We make toys for a large retail chain that reopens our prices every year.
For its next range we need a radio-controlled monster truck, 1:16, with four-wheel drive and a pickup body.

1. Volume is 60,000 a year. It is a cheap product: price decides whether it is listed. Bought parts should be common sizes, so that we can change suppliers.
2. Overall size, wheels straight, is at most 400 x 235 x 225 mm. Mass is at most 1,000 g with its battery.
3. It reaches 10 km/h on a hard, level floor, and climbs a 2 m ramp of 10 degrees from standing.
4. It passes over objects 25 mm high between its wheels. Driving off a 100 mm step must not damage it.
5. It turns round within a circle of 1.5 m. The owner can correct a drift to one side without a tool.
6. It runs on the pack that our chargers take: 3.7 V, 500 mAh, 7.5 A at most, 15 mm across and 53 mm long, with a lead. At a mean draw of 6.5 W it must run for 0.27 h.
7. It obeys our two-channel 2.4 GHz handset at 30 m, and stops within 1 s when the signal is lost.
8. A child will hold or jam the wheels. Nothing may overheat.
9. It must pass EN 71-1 and EN 62115. The battery can be reached only with a tool, and whatever is undone to reach it stays with its cover.
10. It is used dry, indoors and out, on floors, pavements and short grass, at 0 to 40 °C. It need not survive water.

---

**What the driving asks**

I expect a mass of 850 g, so the truck weighs 8.3 N. At 1:16 I choose tyres of 92 mm, a wheelbase of 208 mm and a track of 159 mm. With a rolling resistance of 0.06, which is my assumption, the ramp asks 8.34 × (0.174 + 0.06) = 1.95 N. At a radius of 46 mm that is 90 N mm, or 45 N mm at each axle.

The 100 mm step brings 0.85 × 9.81 × 0.1 = 0.83 J. If springs and tyres give way by 20 mm in all, the mean force is 8.34 × 120 / 20 = 50 N, about 12.5 N a wheel. I double that for the peak and design for 25 N on any one wheel: upward, backward, or sideways at the ground.

**A motor in each axle**

One motor in the chassis would need two propeller shafts that bend and slide as the axles move, and a bevel pair at each end. It would also work at 5.4 mN m on the ramp, where a common 130-size motor stalls at 6.2. So each axle gets its own 130 motor, lying across the truck beside the axle. Each then gives 2.7 mN m on the ramp.

Three spur stages, 8:28, 10:26 and 12:28 at module 0.5, give 21.2:1. With only the first and last of these the ratio is 8.2:1, and the ramp would ask 6.5 mN m, more than stall. At 88% of its free 16,500 rpm the motor turns the wheels at 684 rpm, which is 11.9 km/h.

The bridge limits each motor to 0.2 V / 0.082 Ω = 2.4 A. The axle then gets at most 0.081 N m, which puts 81 / 7 = 11.6 N on the output gear's teeth. Over a 3 mm face that is about 26 MPa in bending, which moulded teeth can stand. When the motors brake by reversing, the gears' losses add to the load instead: up to 0.081 / 0.78² = 0.133 N m, 19 N and 43 MPa, for less than a second. Damp nylon comes close to yielding there, so the second gear is to be tested on repeated stops. The first and output gears are acetal and the second is nylon, so unlike plastics meet at both moulded meshes. The pinion is turned and hobbed brass, since it must hold on a 2 mm shaft.

There is no differential. That saves its gears and keeps one wheel pulling when the other lifts, but the tyres scrub in turns. The 4 mm shafts are drawn steel, headed and knurled, in sintered bronze bushes. A sideways 25 N at a rear wheel gives 25 × 46 = 1150 N mm, or 231 MPa at the reduced 3.7 mm end. Drawn mild steel carries that.

**Steering against the scrub**

The front wheels are tied together by their shaft, so they must slide to steer at rest. With 4.2 N on the axle, friction of 0.75 and 34.5 mm from kingpin to tyre centre, that takes 0.11 N m. A spring-centred motor is cheaper, but its spring would have to beat this scrub on every return. I take a 13 g servo of 0.18 N m at stall and count on a third of it, 0.06 N m.

The servo lies on the front axle. On the chassis it would steer the wheels whenever the axle rose. Its crank of 8.5 mm carries a roller in a fork on the tie rod, and the knuckle arms are 19 mm. The leverage is 19 / 8.5 = 2.2 in the middle and 3.7 at lock, so the servo needs 0.05 N m and then 0.03. A turn of 56 degrees gives about 22 at the wheels. Each front wheel is driven by a pinned ball in a slotted cup, centred on the kingpin line.

**Hanging the axles**

Independent suspension would need drive joints at all four wheels. Rigid axles need them only at the steered pair. Each axle has two lower links with ball ends and one upper link. The upper link hinges on a trunnion 15 mm wide, which stops the axle from swaying, so no cross rod is needed.

Four springs of 1 mm stainless wire have 70,000 × 1 / (8 × 8³ × 11) = 1.55 N/mm. They start with 1 mm of preload and have 5.4 mm of stroke, for about 14 mm at the axle. Together they store 0.12 J of the fall's 0.83 J. The hollow rubber tyres and the stops take the rest. Oil dampers would help, but a cheap truck can't carry four of them.

**Box, body and pack**

The chassis is an ABS box in two halves. The cell lies in a bay below, and the board sits above it. The parting planes do the fastening work: two caps under the tub trap the lower links' balls, and the chassis top traps the upper links' trunnions. The axle cases split at the axle's height and trap motor, bushes, gear pins and balls in the same way.

The body is moulded ABS, 1.6 mm thick. A thermoformed shell needs cheaper tools, but every one must be trimmed, and it gives no bosses for glazing and floor. At 60,000 a year the mould wins. The same volume makes nearly every other plastic piece an injection moulding: ABS for cases and trim, nylon for links and knuckles, acetal for most gears, shock rods and stub axles, polycarbonate for windows and lamps. Tyres are pressed from natural rubber, and springs are coiled.

The hatch has two tongues, a latch and one M2 screw in a brass insert. A nylon washer grips the screw's thread behind the hatch, so the screw stays with it.

**Leads and current**

Two 1.2 mm leads leave each axle case through a groove 1 mm deep, which pinches them. They loop to a notch in the tub and end in plugs on the board. Both motors at their limit and a stalled servo draw about 6.2 A, under the pack's 7.5. The slide switch only pulls the gate of a transistor, so it carries no motor current. A stalled motor can stay below the bridge's limit. The controller must therefore stop the drives after 10 s above 1.3 A, and a resettable fuse in each motor's lead backs it up.

A child who holds the steering would leave 0.8 × 4.8 = 3.8 W in the servo. Its skin of 21 cm² sheds about 0.021 W/K, if I assume 10 W/m²K, so it would overheat. The board must therefore read the servo's current at a shunt, which isn't in the model yet, and the controller must switch it off for 10 s once its mean over the last 10 s reaches 0.15 A. A load just under the limit leaves 0.72 W, which is 34 K above the air. A full stall trips it after 10 × 0.15 / 0.8 = 1.9 s and leaves 3.84 × 1.9 / 11.9 = 0.61 W. The tyres scrub for as long as a turn is held, so the servo may have to hold 0.05 N m, at about 0.8 × 0.05 / 0.18 = 0.22 A. That trips it only after 10 × 0.15 / 0.22 = 6.8 s.

**Going together**

Each axle is built in its upturned upper case: motor and shaft first, then the two compound gears rolled into mesh, then links and lower half. The tub takes board and switch, then both axles under their caps. The upper links, plugs and chassis top follow, then shocks, body, wheels and cell. For service, four screws free the body with its floor, and one frees each wheel.

**Against the brief**

- Price: not costed; it must be before release. Motors, servo, bushes and screws are common sizes. The trimmer with a hexagon through its rotor isn't, so common sizes are missed there. The dial's hexagon has to be matched to a trimmer that several makers stock.
- Size: met, 360 x 210 x 200 mm of 400 x 235 x 225.
- Mass: 850 g is an estimate; to be weighed.
- Speed: 11.9 km/h by calculation. Leads and bridge will take some of it; to be tested.
- Ramp: 1.35 A a motor, under the 2.4 A limit; to be tested on a part-used cell. A climb longer than 10 s would trip the cut-off.
- Objects: met. The trim dial is lowest, 31 mm above the ground, and 25 is asked.
- Step: to be tested. Without dampers the truck will bounce.
- Turning: about 1.35 m by geometry; to be tested, since the solid axles push it wide.
- Drift: met, once the controller's program reads the dial. It shifts the wheels by 3 degrees each way.
- Pack: 15 x 53 mm fits the bay's seat of 15.3 x 53.3. The buyer has to say whether its plug is the XT30 drawn.
- Run time: 1.85 Wh / 6.5 W = 0.28 h. The margin is thin and an aged cell will miss it; to be tested, and the buyer asked whether age counts.
- Radio: a 31 mm quarter-wave wire; range to be tested. The chip must match the handset's protocol, which the brief doesn't give. The controller's program must cut the drives after 0.2 s without a signal.
- Stopping on a lost signal: missed as drawn, since the model's notes still cut after 0.5 s without a brake. The braking below takes 0.92 s from full speed by calculation, too close to 1 s on an estimated mass; to be timed on a full cell. If it takes longer, the top speed must come nearer 10 km/h. A cut after 0.5 s without a brake would miss: from 3.3 m/s the remaining 0.5 s asks for 6.6 m/s², and rolling resistance gives 0.6. So after the cut at 0.2 s the controller reverses the motors at the bridges' limit. Every 20 ms the bridges let go for 1 ms, and it reads the voltage that each motor makes, about 1 V for each m/s. Shorted from 0.15 m/s, the motors would give 0.3 N at first, and the truck would roll on for 0.25 s and miss. So under 0.15 V the controller reverses them for a last 0.22 s for each volt read, 0.15 / 4.6 = 0.033 s at most, and then shorts them. The gears' losses don't weaken a brake, so each axle gives at least 0.081 / 0.78 = 0.104 N m. With 5% lost to the readings and 0.5 N of rolling resistance, that makes 0.95 × 2 × 0.104 / 0.046 + 0.5 = 4.8 N. The turning wheels and rotors count as 0.2 kg more, so the truck slows at 4.8 / 1.05 = 4.6 m/s² and needs 3.3 / 4.6 = 0.72 s. At the 4.2 V of a full cell it would be 4.2 / 3.7 = 1.14 times as fast and take 1.02 s in all, so the controller holds the motors to a mean of 3.7 V.
- Jammed wheels: missed as drawn. The servo's cut-off, once added, keeps it 34 K above the air by calculation. A drive motor held just under 1.3 A never trips its own, and makes 1.3² × 3.7 / 3.1 = 2.0 W. Its 20 cm² shed 0.02 W/K, so it would end 100 K above the air. The controller must also limit a longer mean, still to be worked out; then the drives are to be tested. Whether long turns or steering in grass trip the servo's cut-off has to be tested too.
- Standards: to be tested. Battery access needs a screwdriver, and the screw is captive.
- Dry use: to be tested, also at 0 and 40 °C. The cases have open slots, so grit and grass can enter and wear the gears; if so, the slots need a mesh.

The model that follows doesn't have the common trimmer, the servo's shunt, the drives' limit on a longer mean or the braking yet. Its release must wait for all four; the dial's mould also fixes the hexagon.

design.py (build123d, millimetres) builds the pieces and their assembly, and ends with product, the parts list, where each made piece names the folder of its shop programs. Its other words: bodies: what moves as one, the first standing still; joins: how the copies of a body hold; joints: a tree, each at 0 in the pose drawn; holds_by: the pair that keeps a setting, or hand, or load; stops: copies that meet at the end of a range; loops: pins that close a linkage; couples: gears, screws, belts and cables; followers: pushed along until they touch; rolls: how it runs on the floor; springs: their two ends; cables: drawn only; order: each copy with the way it comes from, and how far; show: about six seconds of the product at work; along: threaded on before the wire is fixed; pushed: stays until it is moved on; yearly: how many are made in a year; spec: the ratings, loads, sizes and flows of such a product; turn: leaves its place by turning; drives: what moves each axis. Part 1 of 3:

FILE: design.py
"""Four-wheel-drive radio-controlled monster truck, 1:16. It faces +x; +y is its left side."""

import math
from functools import cache

from build123d import *


# Mouldings and screws
WALL = 1.5
DRAFT = 1
SCREW_D, PILOT, CLEAR, BOSS, HEAD_ROOM = 2, 1.6, 2.2, 4.4, 4.2  # 2 mm tapping screws
PILOT_DEPTH, LEAD_IN = 5.3, 0.4
WHEEL_SCREW_D, WHEEL_PILOT = 2.6, 2.1
WIDE_FLANGE, NARROW_FLANGE, FLANGE_T = 7.6, 5.4, 0.5  # washer-head screws
POST_SCREW_L = 8  # they reach well past the roots of their posts, and stiffen them

# Running gear
FRONT_X, REAR_X = 102.5, -105.5
TRACK = 159
TYRE_D, TYRE_W = 92, 51
AXLE_Z = TYRE_D / 2

# Tyre and rim, as radius and distance from the wheel's middle plane
LUGS, LUG_WIDTH = 22, 7  # lugs a side, degrees
LUG_ROWS = [(0, AXLE_Z, 0), (7, 45.2, 7), (14, 43.6, 12.5), (18.5, 42, 15.7), (21.5, 40.6, 17.3)]  # place, top radius, sweep in degrees
CARCASS = [(44, 0), (39.3, 20.5), (37.4, 22.9), (31, 25), (26.7, 24.7)]
TYRE_ROOM = [(42.2, 0), (37.7, 19.6), (36.4, 21.3), (31, 23.2), (26.7, 22.9)]
SIDE_RIBS = 44
BEAD_R, BEAD, BEAD_GRIP = 24, (20.7, 23.5), 0.45
RIM_R, RIM_HALF = 26.5, 25
RIM_WEB, RIM_WINDOWS, RIM_BOLTS = 13, 6, 12
HUB_D, HUB_END = 11, -16.2
HEX, HEX_Y, HUB_FLOOR = 7, (63, 70), 1.7  # wheel hexagon

# Drive: 130-size motor and three spur stages
MODULE, SHIFT, BACKLASH = 0.5, 0.3, 0.1
PINION_Z, FIRST_Z, SECOND_Z, OUTPUT_Z = 8, (28, 10), (26, 12), 28
DRIVE_RATIO = FIRST_Z[0] / PINION_Z * SECOND_Z[0] / FIRST_Z[1] * OUTPUT_Z / SECOND_Z[1]
MOTOR_D, MOTOR_FLATS, MOTOR_L, MOTOR_CAP, MOTOR_TAGS = 20.1, 15.1, 25, 5, 3
MOTOR_SHAFT, MOTOR_SHAFT_L, MOTOR_BOSS, MOTOR_BOSS_H, TAG_X = 2, 9, 6.1, 1.6, 6.6
MOTOR_RPM, MOTOR_AMPS, MOTOR_STALL, MESH_YIELD = 16500, 3.1, 0.0062, 0.92  # free speed; A and N m stalled; what one mesh passes on
SHUNT_OHMS, SHUNT_VOLTS = 0.082, 0.2  # each bridge chops its motor's current at this drop
DRIVE_AMPS = SHUNT_VOLTS / SHUNT_OHMS
SECOND_U = MODULE * (OUTPUT_Z + SECOND_Z[1]) / 2  # u runs from an axle toward the chassis
FIRST_U = SECOND_U + MODULE * (SECOND_Z[0] + FIRST_Z[1]) / 2
PINION_REACH = MODULE * (FIRST_Z[0] + PINION_Z) / 2
MOTOR_U, MOTOR_Y = 15, 10
MOTOR_Z = math.sqrt(PINION_REACH**2 - (FIRST_U - MOTOR_U) ** 2)
GEAR_FACE, SMALL_FACE, GEAR_HUB = 2.4, 3.6, 3.9
PINION_Y, PINION_L = 13.9, 3
PINION_ROOM, PINION_RELIEF = 3.3, 0.6  # a recess in the pins' wall clears the pinion through the motor's end play
FIRST_Y, SECOND_Y, OUTPUT_Y, OUTPUT_FACE, OUTPUT_HUB = 14, 17.3, 20.2, 3, (7.4, 6)
PIN_D, PIN_Y, PIN_L, GEAR_BORE = 2, 11.4, 14, 2.1
PIN_WALL, GEAR_ROOM_END = (11.8, 13.6), 23.7
CRADLE_Y, BOSS_SEAT_W = (-7.7, 5), 10  # the cradles key the can; the motor is centred on its two bearing bosses
SHAFT_D, SHAFT_BORE, REAR_SHAFT_L, FRONT_SHAFT_L = 4, 3.92, 123, 81
SHAFT_PLAY, SHAFT_POINT = 0.02, 0.4
END_D, END_BORE = 3.7, 3.62  # the ends are reduced, so that the bushes and the gear pass their knurls
BUSH_D, BUSH_L, REAR_BUSH_Y, FRONT_BUSH_Y = 8, 4, 47.5, 29.5  # sintered bush 4 x 8 x 4

# Both axle cases, about the axle's middle
CASE_LOW, CASE_TOP = 9.5, 17.2
VENT_Y, VENT = (-10.6, -4.9), (9.5, 2)
LEAD_D, LEAD_BEND, LEAD_GRIP = 1.2, 4.3, 1  # a lead is pinched to LEAD_GRIP where it leaves its motor
THIN_D, POWER_D = 1, 1.3  # signal wires, and the 22 AWG of the supply
LEAD_BOX = (-17, -10)
SOCKET_EAR_Y = 35.4

# Rear case
TUBE_END, TUBE_SCREW = 53, (-4.7, 37)
DRIVER_Y = TUBE_END + 0.3  # the hex drivers set the shaft's end play
REAR_TUBE = [(6.8, -53.5), (8, -52), (8, -29.2), (7.4, -28.7), (8.5, -28), (5.3, -24.5), (5.3, 2), (12.3, 6.8), (12.3, 11.6), (8.3, 12.3), (9.6, 18.6), (9.6, 25), (8, 29.5), (8, 52), (6.8, 53.5)]
REAR_BORE = [(6.5, -52), (6.5, -30), (6.4, -27.8), (3.8, -25), (3.8, 2.8), (10.8, 7.6), (10.8, 10.2), (6.8, 10.8), (6.8, 13), (8.1, 18.6), (8.1, 24.7), (6.5, 29.2), (6.5, 52)]
TUBE_RINGS = (-22.5, -17, -11)
REAR_BOX, REAR_BOX_DEPTH = (2.5, 28.8, -26.8, 14), 4
REAR_DRUMS = [(19.6, 12, 12.1, 26.4), (SECOND_U, 8.9, 15, 26.4), (-2.3, 12, 18.3, 25.4)]  # centre, radius, from, to
MOCK_COVER, MOCK_COVER_H = [(-1, -6), (-12.5, -6), (-16.8, 1), (-16.8, 8.5), (-12.5, 15.5), (-1, 15.5)], 11
MOCK_CAP_Y, MOCK_CAP = -18, [(4.4, -1), (4.4, -4.6), (8.3, -7), (8.3, -12), (6, -14.6), (2, -15.8)]
MOCK_CAP_ROOM = [(2.8, -1.5), (2.8, -5.4), (6.8, -7.9), (6.8, -11.4), (5.2, -13.3), (1.8, -14.3)]
REAR_SUNK_SCREWS = [(TUBE_SCREW[0], -TUBE_SCREW[1]), TUBE_SCREW, (-8.3, 1.4), (25.8, 21.6)]
REAR_EAR_SCREWS = [(31, -19.8), (26.3, -SOCKET_EAR_Y), (26.3, SOCKET_EAR_Y)]
EAR_T = 2

# Front case
FRONT_BOX = (-26.6, 13.2, -28, 26.4)
FRONT_DRUMS = [(-16, 12.6, 12.1, 19.6), (-1, 13.4, 6.5, 26.9)]
DRUM_BLENDS, CORNER_WELL = (3, 2.6), (-22.2, -25.2)  # cones at the drums' inner ends; a cored hole beside a link's socket
FRONT_EAR_SCREWS = [(-28.7, -19.8), (-22.8, -SOCKET_EAR_Y), (-22.8, SOCKET_EAR_Y), (8.3, -31), (8.3, 31)]
KINGPIN_Y, KINGPIN_D, ARM_W, ARM_Z, ARM_ROOT = 45, 5.6, 10.8, (9, 12.3), 35
ARM_RIB_X, ARM_RIB = (-4.4, 0, 4.4), [(23, 16.3), (33.5, 16.3), (41.5, 12.6)]  # ribs on the upper arms, which carry the wheels
LEDGE, LEDGE_Z = (11.5, 21.8, -20.5, 22.4), -11
STRIP_SCREWS, STRIP_PEG, STRIP_TIP, STRIP_RIBS = [(17.8, 3.5), (17.8, 19)], (19.5, -17.5), (30.5, 0), (-14, -11, -6, -3.5, 0.5, 4.5, 7.5, 12.5, 15.5)
DIAL, DIAL_R, DIAL_HUB, TRIM_D, TRIM_RANGE = (8, -9.5), 11.7, 9.4, 4.2, 40
CLIP_Z, CLIP_GROOVE, CLIP_T = -6, 3.2, 0.6  # E-clip DIN 6799

# Knuckles and drive joints, from the kingpin outward
KNUCKLE = [(8.5, -3.6), (8.5, 7.6), (5.9, 10.4), (5.9, 17.7)]
KNUCKLE_ROOM = [(7.1, -3.7), (6.9, 5.5), (5.6, 7.7), (4.32, 7.7), (4.22, 17.8)]
JOINT_BALL, JOINT_NECK, JOURNAL, CROSS_PIN_L = 6, 3.5, 8.3, 10
CUP_D, CUP_Y = 9.6, (35.4, 47.5)
TIE_X, TIE_Y, TIE_Z, TIE_W, TIE_EYE = 19, 43.5, (-4.2, -1.2), 3.4, 9.4
POST_D = 4  # pivot posts of the tie rod and the shocks
KNUCKLE_RANGE = 24  # the servo uses 22 degrees of it
TIE_WEB, TIE_TRAVEL, LOCK_AT, LOCK_W = 5, 7.4, (15.6, 8), 3  # the rod's web, and the rib on the case that stops it just past either lock

# Steering servo, 13 g size, on its side on the front case; its sizes along the output count from the underside of its ears
SERVO_L, SERVO_W, SERVO_END, SERVO_EARS, SERVO_EAR_T, SERVO_HOLES = 22.8, 12.2, 6.1, 32.3, 2.5, 27.8
SERVO_BASE, SERVO_TOP, SERVO_COLLAR, SERVO_TIP, SERVO_LEAD = -15.9, 6.8, 10.8, 13.8, -11.9
SERVO_VOLTS, SERVO_AMPS, SERVO_STALL, SERVO_SPEED = 4.8, 0.8, 0.18, 400  # N m; degrees a second under a third of that
SPLINE_D, SPLINE_TEETH, SPLINE_DEPTH = 4.8, 21, 0.25
SERVO_AT = (0.5, 5.3, CASE_TOP + SERVO_W / 2)
SERVO_Y = (SERVO_AT[1] - SERVO_END, SERVO_AT[1] - SERVO_END + SERVO_L)
HORN_R, HORN_HUB, HORN_ARM, HORN_SCREW_L, CRANK_D, CRANK_END = 8.5, 7.6, (13.1, 15.3), 5, 4, 21.5
ROLLER_D, ROLLER_L, ROLLER_FLANGE, ROLLER_FLOAT = 6.2, 4, (8, 0.8), 1.5  # it floats on the crank pin as the tie rod swings back
STEER_RANGE = 56  # of the horn, for 22 degrees at the wheels
FORK_BACK, FORK_Z, FORK_W = -0.5, (11.2, 20.8), (26, 14.5)  # the tie rod's fork takes the roller: its back; its slot's floor and its top; its width at the foot and at the top
COVER_Z, COVER_T, COVER_SPIGOT = CASE_TOP + SERVO_W, 2.2, 0.7
COVER_SCREWS, COVER_POST, COVER_FRONT = [(-18.4, 18.5), (-3, -4.2), (10.4, 19)], 5, 13.2
TRIMMER, TRIMMER_ROTOR, TRIMMER_HEX, TRIMMER_LEGS = (9.6, 10, 4.5), 6, 2, 5  # 9 mm trimmer on the dial's spindle

# Suspension, for the front left corner
BALL_D, BALL_PLAY, NECK_D, SOCKET_R, SOCKET_MOUTH = 6, 0.2, 3.2, 4.7, 54
SOCKET_DOME = [(4.6, 0), (4.5, 1.6), (3.5, 3.3), (2.4, 4.1), (1, 4.5)]
LINK_IN, LINK_OUT, LINK_BAR = (35, 21.2, 58.5), (80.5, 29.5, AXLE_Z), (4.4, 3.6)
TOP_LINK_IN, TOP_LINK_OUT, TOP_LINK_W = (40.6, 0, 78), (82, 0, 68.3), 6
TOP_PIVOT_D, TOP_HUB_D, CHEEK_Y, CHEEK_R, BALL_CAP_SCREW_Y = 4.2, 5, (3.3, 7.5), 3.8, 7.3
SHOCK_TOP, SHOCK_FOOT = (49.2, 27.8, 87), (91.5, 32.5, 56)
LINK_L, TOP_LINK_L, SHOCK_L = math.dist(LINK_IN, LINK_OUT), math.dist(TOP_LINK_IN, TOP_LINK_OUT), math.dist(SHOCK_TOP, SHOCK_FOOT)
LINK_SPLAY = math.degrees(math.atan2(LINK_OUT[1] - LINK_IN[1], LINK_OUT[0] - LINK_IN[0]))
EYE_D, EYE_W, EYE_ROOM = 8, 3, 4.4
TOWER_Y = (20.9, 23.7)  # the webs that carry the shocks' upper posts
ROD_D, STOP_PIN, GUIDE_END, SEAT_D, SEAT_T = 3.4, (1.5, 6), 32, 9.6, 1.5
SPRING_D, SPRING_WIRE, SPRING_COILS, SPRING_AT, SPRING_L, SPRING_FREE = 9, 1, 11, 14.7, 30.5, 31.5
SPRING_PILOT = SPRING_D / 2 - SPRING_WIRE - 0.15
STROKE, HEAVE, ROLL = 5.4, 17.9, 10  # shock travel; swing of the upper link for 14 mm; axle roll
MID_HEAVE = 0.54 * HEAVE  # both shocks are at half stroke, and the axle has its whole roll
ROD_TIP = SPRING_AT - SEAT_T - STOP_PIN[0] / 2 - 2

# Chassis
TUB_X, TUB_Y, TUB_END_X, TUB_END_Y = 30, 34, 37.4, 29.4
RIM_Z, SPLIT_Z, DECK_Z = 56.5, TOP_LINK_IN[2], 98  # heights
SEAM_Z = LINK_IN[2]  # the link caps and the hatch close on the tub here
BAY_X, BAY_Y, BAY_TOP = 27.8, 31.6, 71.8
CAP_Z, CAP_X, CAP_Y, CAP_PILOT = 55.7, 29.4, 29.2, 6.4
CAP_SCREWS, CORNER_SCREW, DECK_SCREW = [(33.1, 26.7), (34.3, 14.2)], (34.6, 31.5), (42, 14.5)
HATCH_X, HATCH_Y, HATCH_Z, HATCH_FLAT = 29.1, 31.4, 54, 24.3
DIMPLES, DIMPLE_PITCH, DIMPLE = 5, 10, (44, 5.6)
HATCH_SCREW, HATCH_TAB_R, HATCH_TAB_T = (33, -7.5), 4, 2.2
HATCH_SCREW_L, KEEPER_D, KEEPER_T = 8, 4, 0.5  # a nylon washer grips the M2 screw's thread behind the tab, and keeps it captive
INSERT_D, INSERT_L, INSERT_Z = 3, 3, SEAM_Z + 3.3  # sunk so far that the screw comes free before its washer meets the tab
LATCH_Y, LATCH_W, TONGUE_Y = 5.8, 6.4, 9.4
LATCH_T, LATCH_TIP, LATCH_LIP = 1.6, CAP_Z - 2.5, 0.9
LATCH_EDGE, LATCH_BITE = 5.4, 0.75  # the barb's bite outlasts the hatch's 0.3 of play
SWITCH_X, SWITCH_BODY, SWITCH_LEVER, SWITCH_TRAVEL, SWITCH_PITCH = -33, (13.6, 5.4, 6), (5.6, 3.8, 4), 5, 4.7
CELL_D, CELL_L, CELL_AT = 15, 53, (0, 0, 64)  # the bay takes a protected 14500 cell
BOARD, BOARD_R, BOARD_Z, BOARD_SCREWS = (48, 58, 1.6), 2, 76, [(-17.5, -20.5), (17.5, 20.5)]
BOARD_RESTS, TOP_SPIGOT, DECK_PEGS = [(-20, 27), (20, -26)], 2.5, [(-25, 0), (25, 0)]
XH, XH_PITCH, XH_MATED = (4.9, 5.75, 7), 2.5, 9.8  # JST XH socket: its length beyond the outer poles, its depth and its height
XT30, XT30_HALF, XT30_NOSE, XT30_PITCH = (10.2, 5.2), 9, 6, 5  # the cell's connector, on flying leads
CONNECTOR_AT = (-20, -6, BAY_TOP - XT30[1] / 2 - 0.05)  # where it is stowed in the bay
SOCKETS = {"rear": (-5.5, 22.5, 0), "front": (5.5, 22.5, 0), "switch": (-19.5, -1, 90), "trim": (20, -3, 90), "servo": (20, 9.5, 90)}  # x, y and angle
CELL_PADS, AERIAL_PAD = [(-19.3, 21), (-14.7, 21)], (19.5, -11.5)
NOTCH_W, NOTCH_Z = 5.6, 68.5

# Floor: its underside from the tail to the nose as x, z, bend radius
FLOOR_T = 1.6
APRON_Z, PANEL_Z = 101, 106  # with these heights a front tyre clears by 2 mm at full lock and full roll together
FLOOR_LINE = [(-200, APRON_Z, 0), (-173.6, APRON_Z, 0), (-172.4, 104, 0), (-151, 104, 6), (-133, 120, 14), (-80, 120, 14), (-61, PANEL_Z, 3), (61, PANEL_Z, 3), (79, 120, 14), (126, 120, 14), (141, 109.5, 4), (145.5, 109.5, 0), (146.5, PANEL_Z, 0), (152.5, PANEL_Z, 0), (153.7, APRON_Z, 0), (185, APRON_Z, 0)]
FLOOR_Y, TRAY, TRAY_TOP = 78, (-67.5, 70, 45.5), 118  # the tray reaches down to the chassis
SHELL_LIP, SHELL_LIP_H = (-50, 38, 73.4, 75), 3.5  # two lips locate the shell's sides and back them up
FLOOR_RIB_Y, FLOOR_RIB_T, FLOOR_RIB_TOP = 46.8, 1.85, [(-112, 122), (-80, 130), (-42, 119), (34, 119), (70, 135), (96.5, 141)]  # two ribs tie the deck to the arches
SILL, SILL_SLOT, SILL_PIP = (-58, 59, 85), (-47, 54, 61.2, 69), (-7.5, 53.5)
FRONT_WINDOW, REAR_SLOTS = (39, 67, 24, 39.6), (-47.8, -45.6, 17, 29)
REAR_WINDOW = [(-59.5, 25.5, 0), (-55, 25.5, 0), (-57.3, 21.5, 2), (-57.3, 11.5, 2), (-52.8, 8.5, 2)]
PINK_BLOCK, PINK_PANE, PINK_TOP = (-158, -129.5, 14.6, 44.4), (-82, -70.5, -25, 25), 126.6
BLOCK_FACE, PANE_FACE, BLOCK_EAR_X, PANE_EAR_X = [(-159, 103.3), (-141, 106.5), (-128.5, 118)], [(-83, 117.5), (-77, 113.7), (-69.5, 111.3)], -125.5, -86
TAIL_X, TAIL_FLANGE, TAIL_SCREWS, PLATE_STEP = -186.8, -174.6, [(-179.3, 29.4), (-179.3, 70.5)], (-178, 18, 26)
NOSE, NOSE_SCREWS = [(171, 31.5), (163, 75.6)], [(161.2, 22.7), (159, 60)]
BUMPER_Z = (APRON_Z - 1, APRON_Z + 14)
SHELL_SCREWS = [(99.3, -44.7, 143), (99.3, 44.7, 143), (-140, 0, 125)]  # x, y and the height of the screw's seat

# Pickup body
SHELL_T, SHELL_X, SHELL_Y, SHELL_Z, SHELL_LEAN = 1.6, (-172, 151), 77.5, 86, 2
BELT_Z, BONNET_Z, BONNET_X, SHOULDER_R, ROOF_Z = 156, 148, 58, 8, 199.2
CAB_REAR, CAB_FRONT, CAB_SIDE = (-78, -71), (50, 14), (65.5, 55)  # at the belt line and at the roof
BED, BED_Z = (-159, -86, 63), 134
BULGE, BULGE_Z = [(60, -40), (142, -33), (142, 33), (60, 40)], 159
FLARE_Y, ARCHES = 81.5, [FLOOR_LINE[3:7], FLOOR_LINE[7:11]]
FLARE_ROOT, FLARE_W = 65, 20  # the flares start inside the nose's rounded corners, and are this wide there
SIDE_WINDOWS = [[(-64, 161), (-37, 161), (-37, 190), (-59, 190)], [(-30, 161), (32, 161), (8, 190), (-30, 190)]]
WINDSCREEN, BACKLIGHT = (163, 191, 52, 44), (165, 188, 44, 39)  # from, to, half width below and above
DOOR = (-33.5, 36, 113, 146)
GLASS_T, GLASS_Z, GLASS_SCREWS = 1.6, (157.5, 192.6), [(-28, -22), (-28, 22)]
GRILLE, GRILLE_Z, GRILLE_SCREW_Y, GRILLE_BARS = (76, 22, 6), 127.5, 32.5, 4
LAMP, LAMP_Y, HEADLAMP_Z, TAIL_LAMP_Z = (19, 15, 6), 50.5, 130, 126
LAMP_PEG, LAMP_PEG_D = 5.2, 2  # a peg beside the screw keeps each lens level


# Features that the pieces share. Pads, pockets, bosses, bores and seats work on the part that is being built.


def rect(x0, x1, y0, y1, r=0):
    with BuildSketch() as sketch:
        with Locations(((x0 + x1) / 2, (y0 + y1) / 2)):
            Rectangle(abs(x1 - x0), abs(y1 - y0))
        if r:
            fillet(sketch.vertices(), r)
    return sketch.sketch


def outline(points, r=0):
    """A polygon whose corners are rounded by r, or each by its own third number."""
    corners = [tuple(p[:2]) for p in points]
    turn = sum(a[0] * b[1] - a[1] * b[0] for a, b in zip(corners, corners[1:] + corners[:1]))
    with BuildSketch() as sketch:
        Polygon(*(corners if turn > 0 else corners[::-1]), align=None)
        for p in points:
            if radius := p[2] if len(p) > 2 else r:
                fillet(sketch.vertices().sort_by_distance((*p[:2], 0))[0], radius)
    return sketch.sketch


def stadium(a, b, width):
    with BuildSketch() as sketch:
        with Locations(((a[0] + b[0]) / 2, (a[1] + b[1]) / 2)):
            SlotCenterToCenter(math.dist(a, b), width, rotation=bearing(a, b))
    return sketch.sketch


def bearing(a, b):
    return math.degrees(math.atan2(b[1] - a[1], b[0] - a[0]))


def polar(r, angle):
    return r * math.cos(math.radians(angle)), r * math.sin(math.radians(angle))


def both(points):
    """The points and their images on the other side of the truck."""
    return [(p[0], side * p[1], *p[2:]) for p in points for side in (-1, 1)]


def around(points):
    """A closed symmetric outline from its left half."""
    return points + [(p[0], -p[1], *p[2:]) for p in reversed(points)]


def corners(point):
    return both([point, (-point[0], *point[1:])])


def inset(points, by):
    """An open line moved to its left, with mitred corners."""
    ways = [Vector(b[0] - a[0], b[1] - a[1]).normalized() for a, b in zip(points, points[1:])]
    moved = []
    for p, a, b in zip(points, ways[:1] + ways, ways + ways[-1:]):
        way = (a + b) / (1 + a.dot(b))
        radius = max(p[2] - math.copysign(by, a.cross(b).Z * by), 0) if len(p) > 2 and p[2] else 0
        moved.append((p[0] - way.Y * by, p[1] + way.X * by, radius))
    return moved


def drafted(sketch, z0, z1, draft=DRAFT, edge=0, plane=Plane.XY):
    """The sketch at z0, extruded to z1 with its sides leaning in, and its far edges rounded."""
    way = math.copysign(1, z1 - z0)
    solid = Solid.extrude(sketch.face().moved(Location((0, 0, z0))), (0, 0, z1 - z0))
    if draft:
        solid = solid.draft([f for f in solid.faces() if abs(f.normal_at().Z) < 0.5], Plane((0, 0, z0), z_dir=(0, 0, way)), draft)
    if edge:
        solid = solid.fillet(edge, solid.edges().group_by(Axis.Z)[-1 if way > 0 else 0])
    return solid.moved(plane.location)


def pad(sketch, z0, z1, draft=DRAFT, edge=0, plane=Plane.XY):
    add(drafted(sketch, z0, z1, draft, edge, plane))


def pocket(sketch, z0, z1, draft=DRAFT, edge=0, plane=Plane.XY):
    add(drafted(sketch, z0, z1, draft, edge, plane), mode=Mode.SUBTRACT)


def pegs(points, d, z0, z1, draft=DRAFT, plane=Plane.XY):
    """Round pegs, d across at z0 and drafted toward z1."""
    h, places = abs(z1 - z0), [Plane((*p[:2], z0), z_dir=(0, 0, z1 - z0)) for p in points]
    tip = d / 2 - h * math.tan(math.radians(draft))
    return [(Solid.make_cone(d / 2, tip, h, at) if draft else Solid.make_cylinder(d / 2, h, at)).moved(plane.location) for at in places]


def boss(points, d, z0, z1, draft=DRAFT, plane=Plane.XY):
    add(pegs(points, d, z0, z1, draft, plane))


def bore(points, d, z0, z1, draft=0, plane=Plane.XY):
    add(pegs(points, d, z0, z1, draft, plane), mode=Mode.SUBTRACT)


def pilots(points, z0, z1, plane=Plane.XY):
    """Cored holes for the tapping screws, open at z0."""
    bore(points, PILOT + 0.05, z0, z1, 0.6, plane)


def lead_in(points, d, z, way, plane=Plane.XY):
    """A chamfer at the mouth of holes that open at z and run on toward way."""
    bore(points, d + 2 * LEAD_IN, z, z + way * (LEAD_IN + 0.1), 45, plane)


def dowel(points, d, z0, z1):
    """Locating pegs with a chamfered tip at z1."""
    way, r = math.copysign(1, z1 - z0), d / 2
    peg = turned([(r, z0), (r - 0.011 * abs(z1 - z0), z1 - way * LEAD_IN), (r - LEAD_IN, z1)])
    add([peg.moved(Location((x, y, 0))) for x, y in points])


ALONG_Y = Plane((0, 0, 0), x_dir=(1, 0, 0), z_dir=(0, 1, 0))  # sketches on it are (x, -z)
ALONG_X = Plane.YZ


def across(sketch, y0, y1):
    """A sketch in x and z, extruded from y0 to y1."""
    return drafted(sketch, -y0, -y1, 0, plane=Plane.XZ)


def turned(profile, plane=Plane.XY):
    """A solid of revolution about the plane's z, from (radius, place) along its outside."""
    with BuildPart() as part:
        with BuildSketch(Plane.XZ):
            add(outline([(0, profile[0][1]), *profile, (0, profile[-1][1])]))
        revolve(axis=Axis.Z)
    return part.part.moved(plane.location)


def half(solid, side):
    """What lies above (1) or below (-1) z = 0."""
    return solid & drafted(rect(-300, 300, -300, 300), 0, side * 300, 0)


def drum(x, r, y0, y1, side):
    """Half a barrel along y with drafted ends."""
    return pegs([(x, 0)], 2 * r, y0 - 1, y1 + 1, 0, ALONG_Y)[0] & drafted(rect(x - r - 2, x + r + 2, y0, y1), 0, side * (r + 1))


def ball(at, r):
    return Solid.make_sphere(r, Plane(at, x_dir=(0, 1, 0), z_dir=(0, 0, 1)))


def ball_room(at, heading, more=0):
    """The mouth and the socket for a link's ball; the mouth flares and opens level toward heading."""
    way = Vector(polar(1, heading))
    near, flare = polar(2, 90 - SOCKET_MOUTH), polar(SOCKET_R + 0.5, 90 - SOCKET_MOUTH)
    return [turned([(r + more, z) for r, z in (near, flare, (flare[0] + 0.6, 8.2))], Plane(at, x_dir=(0, 0, 1), z_dir=way)),
            Solid.make_sphere((BALL_D + BALL_PLAY) / 2 + more, Plane(at, x_dir=way.rotate(Axis.Z, 160), z_dir=(0, 0, 1)))]


def ball_seats(sockets):
    for socket in sockets:
        for room in ball_room(*socket):
            add(room, mode=Mode.SUBTRACT)


def teeth(count, shift, backlash=BACKLASH / 2):
    """Involute spur teeth of 20 degrees, one of them on +x."""
    pitch = MODULE * count / 2
    base, tip, root = pitch * math.cos(math.radians(20)), pitch + MODULE * (1 + shift), pitch - MODULE * (1.25 - shift)
    involute = lambda r: math.degrees(math.tan(a := math.acos(base / max(r, base))) - a)
    middle = math.degrees((MODULE * (math.pi / 2 + 2 * shift * math.tan(math.radians(20))) - backlash) / (2 * pitch)) + involute(pitch)
    start, edges = max(base, root), []
    for k in range(count):
        point = lambda r, side, tooth=k: Vector(polar(r, 360 * tooth / count + side * (middle - involute(r))))
        for side in (-1, 1):
            edges.append(Edge.make_three_point_arc(point(start, side), point((start + tip) / 2, side), point(tip, side)))
            if root < base:
                edges.append(Edge.make_line(point(root, side), point(base, side)))
        edges += [Edge.make_line(point(tip, -1), point(tip, 1)), Edge.make_line(point(root, 1), point(root, -1, k + 1))]
    return Sketch([Face(Wire(edges))])


def meshed(angle, count, toward, other):
    """The angle of a tooth of the gear that lies toward a gear with a tooth at angle."""
    return toward + 180 - (angle - toward) * count / other + 180 / other


# Wheels


@cache
def make_tyre():
    with BuildPart() as tyre:
        with BuildSketch(Plane.XZ):
            with BuildLine() as section:
                for crown, shoulder, wall, bulge, foot in (CARCASS, TYRE_ROOM):
                    ThreePointArc((shoulder[0], -shoulder[1]), crown, shoulder)
                    for s in (-1, 1):
                        Line((shoulder[0], s * shoulder[1]), (wall[0], s * wall[1]))
                        ThreePointArc(*[(r, s * z) for r, z in (wall, bulge, foot)])
                for s in (-1, 1):  # the beads
                    Polyline(*[(r, s * z) for r, z in (CARCASS[-1], (CARCASS[-1][0], BEAD[1]), (BEAD_R - BEAD_GRIP, BEAD[1]), (BEAD_R - BEAD_GRIP, BEAD[0]), (BEAD_R + 1.5, BEAD[0]), TYRE_ROOM[-1])])
            make_face()
        revolve(axis=Axis.Z)
        lugs = []
        for side in (-1, 1):  # the two rows of the chevron stand half a pitch apart
            rows = []
            for z, top, sweep in LUG_ROWS:
                foot = top - (3 if z < LUG_ROWS[-1][0] else 2.9)
                ring = [(foot, -0.7), (top, -0.5), (top, 0.5), (foot, 0.7)]
                rows.append(Wire.make_polygon([(*polar(r, k * LUG_WIDTH - sweep + (side < 0) * 180 / LUGS), side * z) for r, k in ring]))
            lug = Solid.make_loft(rows)
            lugs += [lug.rotate(Axis.Z, 360 * k / LUGS) for k in range(LUGS)]
            rib = drafted(rect(28.3, 32.5, -1.1, 1.1), side * (TYRE_W / 2 - 1.4), side * TYRE_W / 2, 8)
            lugs += [rib.rotate(Axis.Z, 360 * (k + 0.5) / SIDE_RIBS) for k in range(SIDE_RIBS)]
        add(lugs, clean=False)
    return tyre.part


def hexagon(flats):
    return outline([polar(flats / math.sqrt(3), 60 * k) for k in range(6)])


@cache
def make_rim():
    floor = HEX_Y[1] - TRACK / 2
    inner = BEAD_R - 1.3
    with BuildPart() as rim:
        lip = [(BEAD_R, BEAD[0] - 2.4), (BEAD_R + 1.4, BEAD[0] - 1.4), (BEAD_R + 1.4, BEAD[0] - 0.3), (BEAD_R + 0.1, BEAD[0] - 0.1), (BEAD_R + 0.1, BEAD[1]), (RIM_R, BEAD[1] + 0.2), (RIM_R, RIM_HALF)]
        add(turned([(r, -z) for r, z in reversed(lip)] + lip))
        bore([(0, 0)], 2 * inner, -RIM_HALF, RIM_WEB, 0.7)
        add(turned([(HUB_D / 2 + 2, RIM_WEB + WALL), (inner - 2.5, RIM_WEB + WALL), (inner - 0.3, RIM_WEB + 4), (inner, RIM_HALF)]), mode=Mode.SUBTRACT)
        boss([(0, 0)], HUB_D + 0.8, RIM_WEB, HUB_END, 0.7)
        boss([(0, 0)], HUB_D + 0.8, RIM_WEB + WALL, RIM_WEB + 6, 4)
        spoke = drafted(rect(HUB_D / 2 - 0.6, inner + 0.3, -0.7, 0.7), RIM_WEB, -2, 0.6)
        add([spoke.rotate(Axis.Z, 360 * k / RIM_WINDOWS) for k in range(RIM_WINDOWS)])
        bore([polar(14, 360 * (k + 0.5) / RIM_WINDOWS) for k in range(RIM_WINDOWS)], 8.5, RIM_WEB - 1, RIM_WEB + 2)
        boss([polar(RIM_R - 1.9, 360 * k / RIM_BOLTS) for k in range(RIM_BOLTS)], 2.2, RIM_HALF, TYRE_W / 2, 8)  # mock bead-lock bolts
        pocket(hexagon(HEX + 0.15), HUB_END, floor, 0.6)
        bore([(0, 0)], 8.6, RIM_WEB + 6, floor + HUB_FLOOR, 0.7)
        bore([(0, 0)], WHEEL_SCREW_D + 0.3, floor, floor + HUB_FLOOR)
    return rim.part


@cache
def make_hex_driver():
    with BuildPart() as driver:
        boss([(0, 0)], 8.6, HEX_Y[0], DRIVER_Y)
        pad(hexagon(HEX + 0.05), *HEX_Y, 0.6)
        bore([(0, 0)], END_BORE, TUBE_END, REAR_SHAFT_L / 2)
        add(turned([(SHAFT_D / 2 + 0.3, DRIVER_Y - 0.1), (END_BORE / 2 - 0.1, DRIVER_Y + 0.5)]), mode=Mode.SUBTRACT)
        bore([(0, 0)], WHEEL_PILOT, HEX_Y[1], HEX_Y[0] - 0.2)
    return driver.part


# Gears and shafts


@cache
def make_pinion():
    with BuildPart() as pinion:
        extrude(teeth(PINION_Z, SHIFT), PINION_L, dir=(0, 0, 1))
        bore([(0, 0)], MOTOR_SHAFT, 0, PINION_L)
        bore([(0, 0)], 2.2, PINION_L, PINION_L - 0.3, 45)
    return pinion.part


def compound_gear(counts, hub_below, hub_above):
    with BuildPart() as gear:
        extrude(teeth(counts[0], -SHIFT), GEAR_FACE, dir=(0, 0, 1))
        extrude(teeth(counts[1], SHIFT), GEAR_FACE + SMALL_FACE, dir=(0, 0, 1))
        boss([(0, 0)], GEAR_HUB, 0, -hub_below, 0)
        boss([(0, 0)], GEAR_HUB, GEAR_FACE + SMALL_FACE, GEAR_FACE + SMALL_FACE + hub_above, 0.6)
        bore([(0, 0)], GEAR_BORE, -1, 15)
    return gear.part


@cache
def make_first_gear():
    return compound_gear(FIRST_Z, 0.25, GEAR_ROOM_END - 0.15 - FIRST_Y - GEAR_FACE - SMALL_FACE)


@cache
def make_second_gear():
    return compound_gear(SECOND_Z, 0.25, 0.25)


@cache
def make_output_gear():
    with BuildPart() as gear:
        extrude(teeth(OUTPUT_Z, -SHIFT), OUTPUT_FACE, dir=(0, 0, 1))
        boss([(0, 0)], OUTPUT_HUB[0], OUTPUT_FACE, OUTPUT_HUB[1])
        bore([(0, 0)], SHAFT_BORE, 0, OUTPUT_HUB[1])
        add(turned([(SHAFT_D / 2 + 0.3, -0.1), (SHAFT_BORE / 2 - 0.1, 0.4)]), mode=Mode.SUBTRACT)
    return gear.part


def shaft_profile(length, shoulder):
    """Radius and place along a shaft, from end to end."""
    r, end = END_D / 2, length / 2
    rows = [((SHAFT_D - SHAFT_PLAY) / 2, shoulder), (r, shoulder + 0.3), (r, end - SHAFT_POINT), (r - SHAFT_POINT, end)]
    return [(r, -z) for r, z in reversed(rows)] + rows


def axle_shaft(length, shoulder):
    """Knurled under the output gear and at both ends; the knurls stand 0.15 over the diameter."""
    with BuildPart() as shaft:
        add(turned(shaft_profile(length, shoulder)))
    return shaft.part


@cache
def make_rear_shaft():
    return axle_shaft(REAR_SHAFT_L, DRIVER_Y)


@cache
def make_front_shaft():
    return axle_shaft(FRONT_SHAFT_L, CUP_Y[0])


@cache
def make_drive_cup():
    floor = FRONT_SHAFT_L / 2 + 1
    with BuildPart() as cup:
        boss([(0, 0)], CUP_D, CUP_Y[0], CUP_Y[1], 0.6)
        bore([(0, 0)], END_BORE, CUP_Y[0], FRONT_SHAFT_L / 2)
        add(turned([(SHAFT_D / 2 + 0.3, CUP_Y[0] - 0.1), (END_BORE / 2 - 0.1, CUP_Y[0] + 0.5)]), mode=Mode.SUBTRACT)
        add(turned([(JOINT_BALL / 2 + 0.06, floor), (JOINT_BALL / 2 + 0.12, CUP_Y[1] - 0.5), (JOINT_BALL / 2 + 0.6, CUP_Y[1])]), mode=Mode.SUBTRACT)
        pocket(rect(-PIN_D / 2 - 0.22, PIN_D / 2 + 0.22, -CUP_D, CUP_D), CUP_Y[1], floor + 0.2, 0.6)  # slots for the cross pin
    return cup.part


@cache
def make_stub_axle():
    start, end = HEX_Y[0] - KINGPIN_Y, HEX_Y[1] - KINGPIN_Y
    with BuildPart() as stub:
        Sphere(JOINT_BALL / 2)
        add(turned([(JOINT_NECK / 2, 1), (JOINT_NECK / 2, 4.8), (5.2, 6.4), (5.2, 7.4), (JOURNAL / 2, 7.55), (JOURNAL / 2, start - 0.1), (HEX / 2 - 0.2, start)]))
        pad(hexagon(HEX + 0.05), start - 0.1, end, 0.6)
        bore([(0, 0)], WHEEL_PILOT + 0.1, end, 7.2, 0.55)
        bore([(0, 0)], PIN_D - 0.04, -JOINT_BALL, JOINT_BALL, plane=ALONG_Y)
    return stub.part


# Steering


@cache
def make_left_knuckle():
    eye = (TIE_X, TIE_Y - KINGPIN_Y)
    top = TIE_Z[1] + 0.2
    with BuildPart() as knuckle:
        add(turned(KNUCKLE, ALONG_Y))
        cross = outline([tuple(Vector(p).rotate(Axis.Z, 90 * k))[:2] for k in range(4) for p in ((0.9, -0.9), (3.5, -0.9), (3.5, 0.9))])  # the kingpins' section
        kingpin = [(KINGPIN_D / 2, ARM_Z[0] - 0.15), (KINGPIN_D / 2 - 0.03, ARM_Z[1] - 0.1 - LEAD_IN), (KINGPIN_D / 2 - LEAD_IN - 0.13, ARM_Z[1])]
        for side in (-1, 1):
            boss([(0, 0)], 7, side * 6, side * (ARM_Z[0] - 0.15))
            add(drafted(cross, side * (ARM_Z[0] - 0.15), side * (ARM_Z[1] - 0.1)) & turned([(r, side * z) for r, z in kingpin]))
        arm = outline([(7, -3.2), (eye[0], eye[1] - 2.6), (eye[0], eye[1] + 2.6), (7, 7)])
        pad(arm, 0, 2)
        pad(arm, 0, top)
        boss([eye], 6.2, 0, 4)
        boss([eye], 6.2, 0, top)
        boss([eye], POST_D, top, TIE_Z[0] - 0.2, 0.6)
        bore([eye], PILOT, TIE_Z[0] - 1, 5)
        add(turned(KNUCKLE_ROOM, ALONG_Y), mode=Mode.SUBTRACT)
    return knuckle.part


@cache
def make_right_knuckle():
    with BuildPart() as knuckle:
        add(make_left_knuckle())
        mirror(about=Plane.XZ, mode=Mode.REPLACE)
    return knuckle.part


@cache
def make_tie_rod():
    low, high = TIE_Z
    ends = both([(0, TIE_Y)])
    with BuildPart() as rod:
        pad(rect(-TIE_W / 2, TIE_W / 2, -TIE_Y, TIE_Y), high, low, edge=1.2)
        boss(ends, TIE_EYE, high, low)
        bore(ends, POST_D + 0.2, high, low)
        y, end, (floor, top), r = SERVO_AT[1], TIE_Y - 6, FORK_Z, ROLLER_D / 2
        prong = [(FORK_W[0] / 2, TIE_WEB, 0), (FORK_W[1] / 2, top, 1), (r + 0.14 + LEAD_IN, top, 0), (r + 0.14, top - LEAD_IN, 0), (r + 0.04, floor, 2.8)]
        fork = [(y + u, z, radius) for u, z, radius in prong] + [(y - u, z, radius) for u, z, radius in reversed(prong)]
        web = outline([(-end, high), (end, high), (end - 0.1, high + 1.2), (21, TIE_WEB), *fork, (-21, TIE_WEB), (0.1 - end, high + 1.2)])
        add(drafted(rect(-TIE_W / 2 + 0.1, TIE_W / 2 - 0.1, -TIE_Y, TIE_Y), high, top, 0.6) & drafted(web, -5, 5, 0, plane=ALONG_X))
        pocket(rect(-TIE_W, FORK_BACK, -TIE_Y, TIE_Y), top, TIE_WEB, 0.6)
        for s in (-1, 1):  # these lugs meet the case, so that a knock can't drive the horn over its dead centre
            face = LOCK_AT[1] + s * (LOCK_W / 2 + TIE_TRAVEL)
            pad(rect(LOCK_AT[0] - TIE_X, 0, face, face + s * LOCK_W), high, TIE_WEB, 0.6)
    return rod.part


def spline(more):
    """The servo's 21-tooth output spline."""
    r = SPLINE_D / 2 + more
    return outline([polar(r - SPLINE_DEPTH * (k % 2), 180 * k / SPLINE_TEETH) for k in range(2 * SPLINE_TEETH)])


@cache
def make_servo_horn():
    """A crank whose roller runs in the tie rod's fork: its leverage grows toward the locks, where the tyres scrub most"""
    back, front = HORN_ARM
    foot = SERVO_COLLAR + 0.5
    with BuildPart() as horn:
        boss([(0, 0)], HORN_HUB, front, foot)
        pad(stadium((0, 0), (0, -HORN_R), CRANK_D + 2.4), front, back)
        dowel([(0, -HORN_R)], CRANK_D + 0.04, front, CRANK_END)
        pocket(spline(0.02), foot, SERVO_TIP, 0)
        lead_in([(0, 0)], SPLINE_D - SPLINE_DEPTH, foot, 1)
        bore([(0, 0)], CLEAR, SERVO_TIP, front)
        bore([(0, -HORN_R)], 1.6, back, CRANK_END - 3, 0.6)  # cored
    return horn.part


@cache
def make_roller():
    """Its flange is trapped between the horn and the fork"""
    d, t = ROLLER_FLANGE
    with BuildPart() as roller:
        boss([(0, 0)], d, 0, -t)
        dowel([(0, 0)], ROLLER_D + 0.04, 0, ROLLER_L)
        bore([(0, 0)], CRANK_D + 0.2, -t, ROLLER_L, 0.6)
    return roller.part


@cache
def make_trim_dial():
    """Pointer, spindle and the hexagon that turns the trimmer."""
    face, r = LEDGE_Z - 0.7, TRIM_D / 2
    with BuildPart() as dial:
        add(turned([(DIAL_HUB / 2 - 0.5, face - 2), (DIAL_HUB / 2, face - 1.5), (DIAL_HUB / 2, face - 0.15), (r, face), (r, CLIP_Z - 0.05), (CLIP_GROOVE / 2, CLIP_Z), (CLIP_GROOVE / 2, CLIP_Z + CLIP_T + 0.05), (r, CLIP_Z + CLIP_T + 0.1), (r, CASE_TOP - 0.7), (r - LEAD_IN, CASE_TOP - 0.3)]))
        pointer = outline([(-3.4, face - 1), (-3, face - 3), (4, face - 3), (9.6, face - 1.6), (9.6, face - 0.1), (4, face - 0.1), (4, face - 1)])
        for side in (-1, 1):
            pad(pointer, 0, side * 1.1, 3, plane=Plane.XZ)
            pad(rect(1.2, 2.6, face - 1.45, face - 0.2), side * 3, side * 5.6, 3, plane=Plane.XZ)  # teeth on the hub
        tip = CASE_TOP + TRIMMER[2] - 0.3
        add(drafted(hexagon(TRIMMER_HEX), CASE_TOP - 0.5, tip, 0) & turned([(r, CASE_TOP - 0.5), (TRIMMER_HEX / 2 + 0.2, tip - 0.6), (TRIMMER_HEX / 2 - 0.3, tip)]))
    return dial.part


@cache
def make_steering_cover():
    """A plate on three posts, which holds the servo and the trimmer down in their seats"""
    (ax, ay), (bx, by), (cx, cy) = COVER_SCREWS
    (x, y), back = DIAL, SERVO_AT[0] + SERVO_BASE + 1
    plan = [(ax - 4, ay + 4), (ax - 4, ay - 4), (back, ay - 8), (back, SERVO_Y[0]), (bx - 3, by - 4.5), (x - 4, y - 5.5), (COVER_FRONT, y - 5.5), (COVER_FRONT, cy - 8), (cx + 4, cy - 4), (cx + 4, ay + 4)]
    with BuildPart() as cover:
        pad(outline(plan, 2), COVER_Z, COVER_Z + COVER_T, edge=0.6)
        boss([DIAL], TRIMMER_ROTOR + 3.2, COVER_Z, CASE_TOP + TRIMMER[2])
        bore([DIAL], TRIMMER_ROTOR + 0.6, CASE_TOP + TRIMMER[2], COVER_Z, 0.6)
        bore(COVER_SCREWS, COVER_POST - 0.2, COVER_Z, COVER_Z + COVER_SPIGOT, 5)
        bore(COVER_SCREWS, CLEAR, COVER_Z, COVER_Z + COVER_T)
    return cover.part


def motor_outline(more):
    with BuildSketch() as sketch:
        Circle(MOTOR_D / 2 + more)
        Rectangle(MOTOR_D + 10, MOTOR_FLATS + 2 * more, mode=Mode.INTERSECT)
        fillet(sketch.vertices().filter_by(lambda v: abs(v.Y) > 1), 1.2 + max(more, 0))
    return sketch.sketch


# Suspension


def link_ball(x):
    add(ball((x, 0, 0), BALL_D / 2))
    bore([(x, 0)], 1.8, -BALL_D, BALL_D)  # cored


@cache
def make_lower_link():
    w, h = LINK_BAR[0] / 2, LINK_BAR[1] / 2
    with BuildPart() as link:
        plan = outline(around([(5.5, 0.9), (10, w), (LINK_L - 10, w), (LINK_L - 5.5, 0.9)]))
        for side in (-1, 1):
            add(drafted(plan, 0, side * h, 3) & across(outline(around([(5, 0.6), (9, h + 0.01), (LINK_L - 9, h + 0.01), (LINK_L - 5, 0.6)])), -5, 5))
        boss([(0, 0)], NECK_D, 0, LINK_L, 0, ALONG_X)
        for x in (0, LINK_L):
            link_ball(x)
    return link.part


@cache
def make_upper_link():
    """Its wide trunnion and its two flanges take the axle's side loads."""
    w, end, r = TOP_LINK_W / 2, TOP_LINK_L - 7.5, TOP_PIVOT_D / 2
    pivot = [(TOP_HUB_D / 2, w + 0.1), (r, w + 0.15), (r, CHEEK_Y[1] - 0.3), (r - 0.3, CHEEK_Y[1])]
    with BuildPart() as link:
        add(turned([(a, -y) for a, y in reversed(pivot)] + pivot, ALONG_Y))
        for side in (-1, 1):
            pad(outline(around([(0, w), (end - 1.5, w), (end + 1, 1)])), 0, side * 0.8, 3)
            for x in (end - 24, end - 13.5, end - 3):  # cross ribs
                pad(rect(x - 0.7, x + 0.7, -w + 0.1, w - 0.1), 0, side * 1.8, 3)
            flange = drafted(rect(-1, end, side * (w - 1.6), side * (w - 0.05)), 0, 5)
            add(flange & across(outline([(0, 0), (0, 2), (3, 4.6), (11, 4.6), (end - 2, 2), (end - 1.9, 0)]), -5, 5))
        pad(rect(0, end, -0.9, 0.9), 0, -2, 3)  # spine
        add(turned([(2.1, end - 2.5), (2.1, end + 1), (NECK_D / 2, TOP_LINK_L - 2.8), (NECK_D / 2, TOP_LINK_L)], ALONG_X))
        link_ball(TOP_LINK_L)
    return link.part


@cache
def make_ball_cap():
    ears = both([(0, BALL_CAP_SCREW_Y)])
    with BuildPart() as cap:
        add(half(ball((0, 0, 0), SOCKET_R), 1))
        pad(stadium(*ears, 5), 0, WALL)
        ball_seats([((0, 0, 0), 0)])
        bore(ears, CLEAR, 0, WALL)
    return cap.part


def shock_eye(z):
    """A loose eye that bears on a short land and flares to both sides, so that the shock can lean on its post."""
    at = Plane((0, 0, z), x_dir=(1, 0, 0), z_dir=(0, 1, 0))
    w, r = EYE_W / 2, POST_D / 2 + 0.16
    add(turned([(EYE_D / 2 - 0.6, -w), (EYE_D / 2, -0.4), (EYE_D / 2, 0.4), (EYE_D / 2 - 0.6, w)], at))
    add(turned([(r + 0.5, -w - 0.5), (r, -0.5), (r, 0.5), (r + 0.5, w + 0.5)], at), mode=Mode.SUBTRACT)


@cache
def make_shock_body():
    seat = SPRING_AT - SEAT_T
    with BuildPart() as body:
        add(turned([(1.4, 2.6), (1.8, 3.6), (3.3, 5), (3.6, seat - 0.1), (SEAT_D / 2, seat + 0.1), (SEAT_D / 2, SPRING_AT), (SPRING_PILOT, SPRING_AT), (3.1, SPRING_AT + 3), (3.1, GUIDE_END)]))
        shock_eye(0)
        for side in (-1, 1):  # window for the stop pin: its ends are the bump and droop stops
            pocket(rect(-ROD_D / 2 - 0.2, ROD_D / 2 + 0.2, ROD_TIP - STROKE, seat), 0, side * 6, -0.6, plane=Plane.XZ)
        bore([(0, 0)], ROD_D + 0.5, GUIDE_END, seat - 0.5, 0.55)
    return body.part


@cache
def make_shock_rod():
    seat = SPRING_AT + SPRING_L
    with BuildPart() as rod:
        add(turned([(ROD_D / 2 - 0.3, ROD_TIP), (ROD_D / 2, ROD_TIP + 0.3), (ROD_D / 2, seat - 1.6), (SPRING_PILOT - 0.2, seat - 1.2), (SPRING_PILOT, seat), (SEAT_D / 2, seat), (SEAT_D / 2, seat + 1.1), (1.9, seat + SEAT_T), (1.4, SHOCK_L - 2.7)]))
        shock_eye(SHOCK_L)
        bore([(0, -ROD_TIP - 2)], STOP_PIN[0] - 0.04, -3, 3, plane=ALONG_Y)
    return rod.part


@cache
def make_coil_spring():
    with BuildPart() as spring:
        boss([(0, 0)], SPRING_D, 0, SPRING_L, 0)
        bore([(0, 0)], SPRING_D - 2 * SPRING_WIRE, 0, SPRING_L)
    return spring.part


# Axle cases. They part at the axle's height; side is 1 for the upper half and -1 for the lower, way is 1 at the rear and -1 at the front, so that x = way * u.


def link_sockets(way):
    """The lower links' sockets on an axle, and the way that each opens."""
    u = (-REAR_X if way > 0 else FRONT_X) - LINK_OUT[0]
    return [((way * u, s * LINK_OUT[1], 0), 90 - way * (90 + s * LINK_SPLAY)) for s in (-1, 1)]


def top_socket(way):
    return way * ((-REAR_X if way > 0 else FRONT_X) - TOP_LINK_OUT[0]), 0, TOP_LINK_OUT[2] - AXLE_Z


def shock_post(way):
    return way * ((-REAR_X if way > 0 else FRONT_X) - SHOCK_FOOT[0]), SHOCK_FOOT[2] - AXLE_Z


def case_wall(way):
    return REAR_BOX[1] if way > 0 else -FRONT_BOX[0]


def lead_way(way):
    """The slanted groove by which a motor's leads leave its case."""
    u, y = case_wall(way), sum(LEAD_BOX) / 2
    return (way * (u - 3.5), y - 3.7), (way * (u + 5), y + 5.3)


def case_fittings(way, side, ears):
    """Link sockets, screw ears and the lead's channel, on the outside of any half."""
    for at, _ in link_sockets(way):
        add(half(ball(at, SOCKET_R), side))
    for x, y in ears:
        root = (x - way * 3, y) if abs(y) < LINK_OUT[1] else (x, math.copysign(abs(y) - 4.5, y))
        pad(stadium((x, y), root, 5), 0, side * EAR_T)
    if side > 0:
        boss(ears, 4.8, 0, PILOT_DEPTH + 0.8)
    pad(rect(way * (case_wall(way) - 1), way * (case_wall(way) + 4), LEAD_BOX[0] - 1, LEAD_BOX[1]), 0, 1.5 if side > 0 else -3)

def case_top(way):
    """The seat of the upper link's ball and the lugs for the shocks, on the outside of an upper half"""
    x, _, z = top_socket(way)
    boss([(x, 0)], 2 * SOCKET_R + 0.3, CASE_TOP - 3, z)
    pad(stadium((x, -BALL_CAP_SCREW_Y), (x, BALL_CAP_SCREW_Y), 4.6), CASE_TOP - 3, z)
    x, z = shock_post(way)
    for s in (-1, 1):
        pad(rect(x - 3.8, x + 3.8, s * 22, s * 26.2), 0, z + 3.8, edge=1)
        add(turned([(3.3, s * 25), (3.2, s * (SHOCK_FOOT[1] - EYE_ROOM / 2 - 1.2)), (POST_D / 2 + 0.5, s * (SHOCK_FOOT[1] - EYE_ROOM / 2)), (POST_D / 2, s * (SHOCK_FOOT[1] - EYE_ROOM / 2)), (POST_D / 2 - 0.05, s * (SHOCK_FOOT[1] + EYE_ROOM / 2))], ALONG_Y).moved(Location((x, 0, z))))


def case_top_cuts(way):
    x, _, z = top_socket(way)
    ball_seats([((x, 0, z), 90 - way * 90)])
    pilots(both([(x, BALL_CAP_SCREW_Y)]), z, z - PILOT_DEPTH)


def post_pilots(way):
    x, z = shock_post(way)
    return [p for s in (-1, 1) for p in pegs([(x, -z)], PILOT + 0.05, s * (SHOCK_FOOT[1] + EYE_ROOM / 2), s * 26, 0.6, ALONG_Y)]


def case_inside(way, side, floor):
    """Seats for the motor and the gear pins; floor is the height of the room under or over the motor"""
    x, r = way * MOTOR_U, MOTOR_BOSS / 2
    front, rear = MOTOR_Y + 0.05, MOTOR_Y - MOTOR_L - 0.05  # the faces that take the can's ends
    back = rear - MOTOR_TAGS / 2
    if side > 0:
        can = across(motor_outline(0.08).moved(Location((x, MOTOR_Z))), -20, 20) + drafted(rect(x - MOTOR_D / 2 - 0.2, x + MOTOR_D / 2 + 0.2, -20, 20), 2, MOTOR_Z + 0.5)
        for y in CRADLE_Y:
            add(drafted(rect(way * 3.2, way * (case_wall(way) - 1), y - 0.7, y + 0.7), floor + 0.5, 4.5, 0.6) - can)
        mouth = outline([(x + u, MOTOR_Z + z) for z, u in around([(0.2, r - 0.05), (-0.1, r + 0.02), (-1.5, r + 0.04), (-2.1, r + 0.04 + LEAD_IN)])])
        seat = pegs([(x, -MOTOR_Z)], MOTOR_BOSS + 0.03, back, PIN_WALL[0] - 0.05, 0, ALONG_Y)[0] + across(mouth, back, PIN_WALL[0] - 0.05)
        for y0, y1 in ((front, PIN_WALL[0] + 0.5), (back - 1.3, rear)):  # forks for both bearing bosses
            add(drafted(rect(x - BOSS_SEAT_W / 2, x + BOSS_SEAT_W / 2, y0, y1), floor + 0.5, MOTOR_Z - 2, 0.6) - seat)
        pocket(rect(x - 1.5, x + 1.5, PIN_WALL[0] - 1, PIN_WALL[1] + 1), 0, MOTOR_Z + 1.5)
        pocket(rect(x - PINION_ROOM, x + PINION_ROOM, PIN_WALL[1] - PINION_RELIEF, PIN_WALL[1] + 1), 0, MOTOR_Z + PINION_ROOM)
        x = top_socket(way)[0]
        bore([(x, 0)], 6.4, floor - 0.1, floor + 2.1, 20)
    else:
        for y in CRADLE_Y:
            pad(rect(x - 4, x + 4, y - 0.7, y + 0.7), floor - 0.5, MOTOR_Z - MOTOR_FLATS / 2 - 0.05, 0.6)
        pad(rect(way * (SECOND_U - 1.6), way * (FIRST_U + 1.6), front + 0.05, PIN_WALL[0] + 0.5), floor - 1.35, 0, 0.6)
        pad(rect(x - 2.5, x + 2.5, front + 0.25, PIN_WALL[0] - 0.15), 0, MOTOR_Z - r, 0.6)  # two fingers hold the bosses in their forks
        pad(rect(x - 2.5, x + 2.5, back + 0.05, rear - 0.05), floor - 0.5, MOTOR_Z - r, 0.6)
        pad(rect(way * (SECOND_U - 2.7), way * (SECOND_U - 1.3), PIN_WALL[1] - 0.5, SECOND_Y - 0.4), -7.5 if way > 0 else -10.5, 0, 0.6)  # keeps the second gear in its plane
        for y in VENT_Y:
            pocket(stadium((x - (VENT[0] - VENT[1]) / 2, y), (x + (VENT[0] - VENT[1]) / 2, y), VENT[1]), floor + 0.1, floor - WALL - 0.1, 0)
        pocket(stadium(*lead_way(way), 2 * LEAD_D + 0.8), 0, -LEAD_GRIP)
    bore([(way * FIRST_U, 0), (way * SECOND_U, 0)], PIN_D + 0.02, PIN_Y - 0.2, PIN_Y + PIN_L + 0.05, plane=ALONG_Y)
    ball_seats(link_sockets(way))


def bush_seats(y):
    """Seats for both bushes, and the shaft's way from end to end."""
    r, clear = BUSH_D / 2 + 0.01, SHAFT_D / 2 + 0.4
    rows = [(clear, y - 0.25), (r, y - 0.2), (r, y + BUSH_L + 0.2), (clear, y + BUSH_L + 0.25), (clear, TUBE_END + 1)]
    add(turned([(r, -z) for r, z in reversed(rows)] + rows, ALONG_Y), mode=Mode.SUBTRACT)


def mock_cover(t, side):
    """The mock differential cover, t inside its skin."""
    ring = lambda by, z: Wire.make_polygon([(x, y, side * z) for x, y, _ in inset(MOCK_COVER[-1:] + MOCK_COVER + MOCK_COVER[:1], -by)[1:-1]])
    return Solid.make_loft([ring(t, 0), ring(t + 0.1, 3 - t / 4), ring(4 + t / 2, MOCK_COVER_H - t)], ruled=True)


@cache
def rear_skin(side):
    with BuildPart() as skin:
        add(turned(REAR_TUBE, ALONG_Y) & drafted(rect(-15, 15, -TUBE_END, TUBE_END), 0, side * 15))
        for y in TUBE_RINGS:
            add(half(turned([(5, y - 1.1), (5.9, y - 0.6), (5.9, y + 0.6), (5, y + 1.1)], ALONG_Y), side))
        add(half(turned(MOCK_CAP, ALONG_X), side).moved(Location((0, MOCK_CAP_Y, 0))))
        add(mock_cover(0, side))
        add(drum(*REAR_DRUMS[2], side))
        x0, x1, y0, y1 = REAR_BOX
        if side < 0:
            box = drafted(rect(*REAR_BOX, 1), 0, -REAR_BOX_DEPTH)
            add(box & across(outline([(x0, 1), (x0, -9), (x1 - 7.5, -9), (x1 + 1, -0.5), (x1 + 1, 1)]), -40, 40))
            add([drum(*d, side) for d in REAR_DRUMS[:2]])
        else:
            x, r, start, end = REAR_DRUMS[0]
            pad(rect(*REAR_BOX, 1), 0, CASE_LOW, edge=0.8)
            pad(rect(x0, x + r, start, end, 1), 0, CASE_LOW, edge=0.8)
            pad(rect(x0 - 0.4, x1 + 0.1, -24.5, 21, 2), 0, CASE_TOP, edge=1.2)
            case_top(1)
        case_fittings(1, side, REAR_EAR_SCREWS)
        if side < 0:
            bore(REAR_SUNK_SCREWS, HEAD_ROOM + 0.1, -EAR_T, -15, -DRAFT)
        else:
            case_top_cuts(1)
    return skin.part
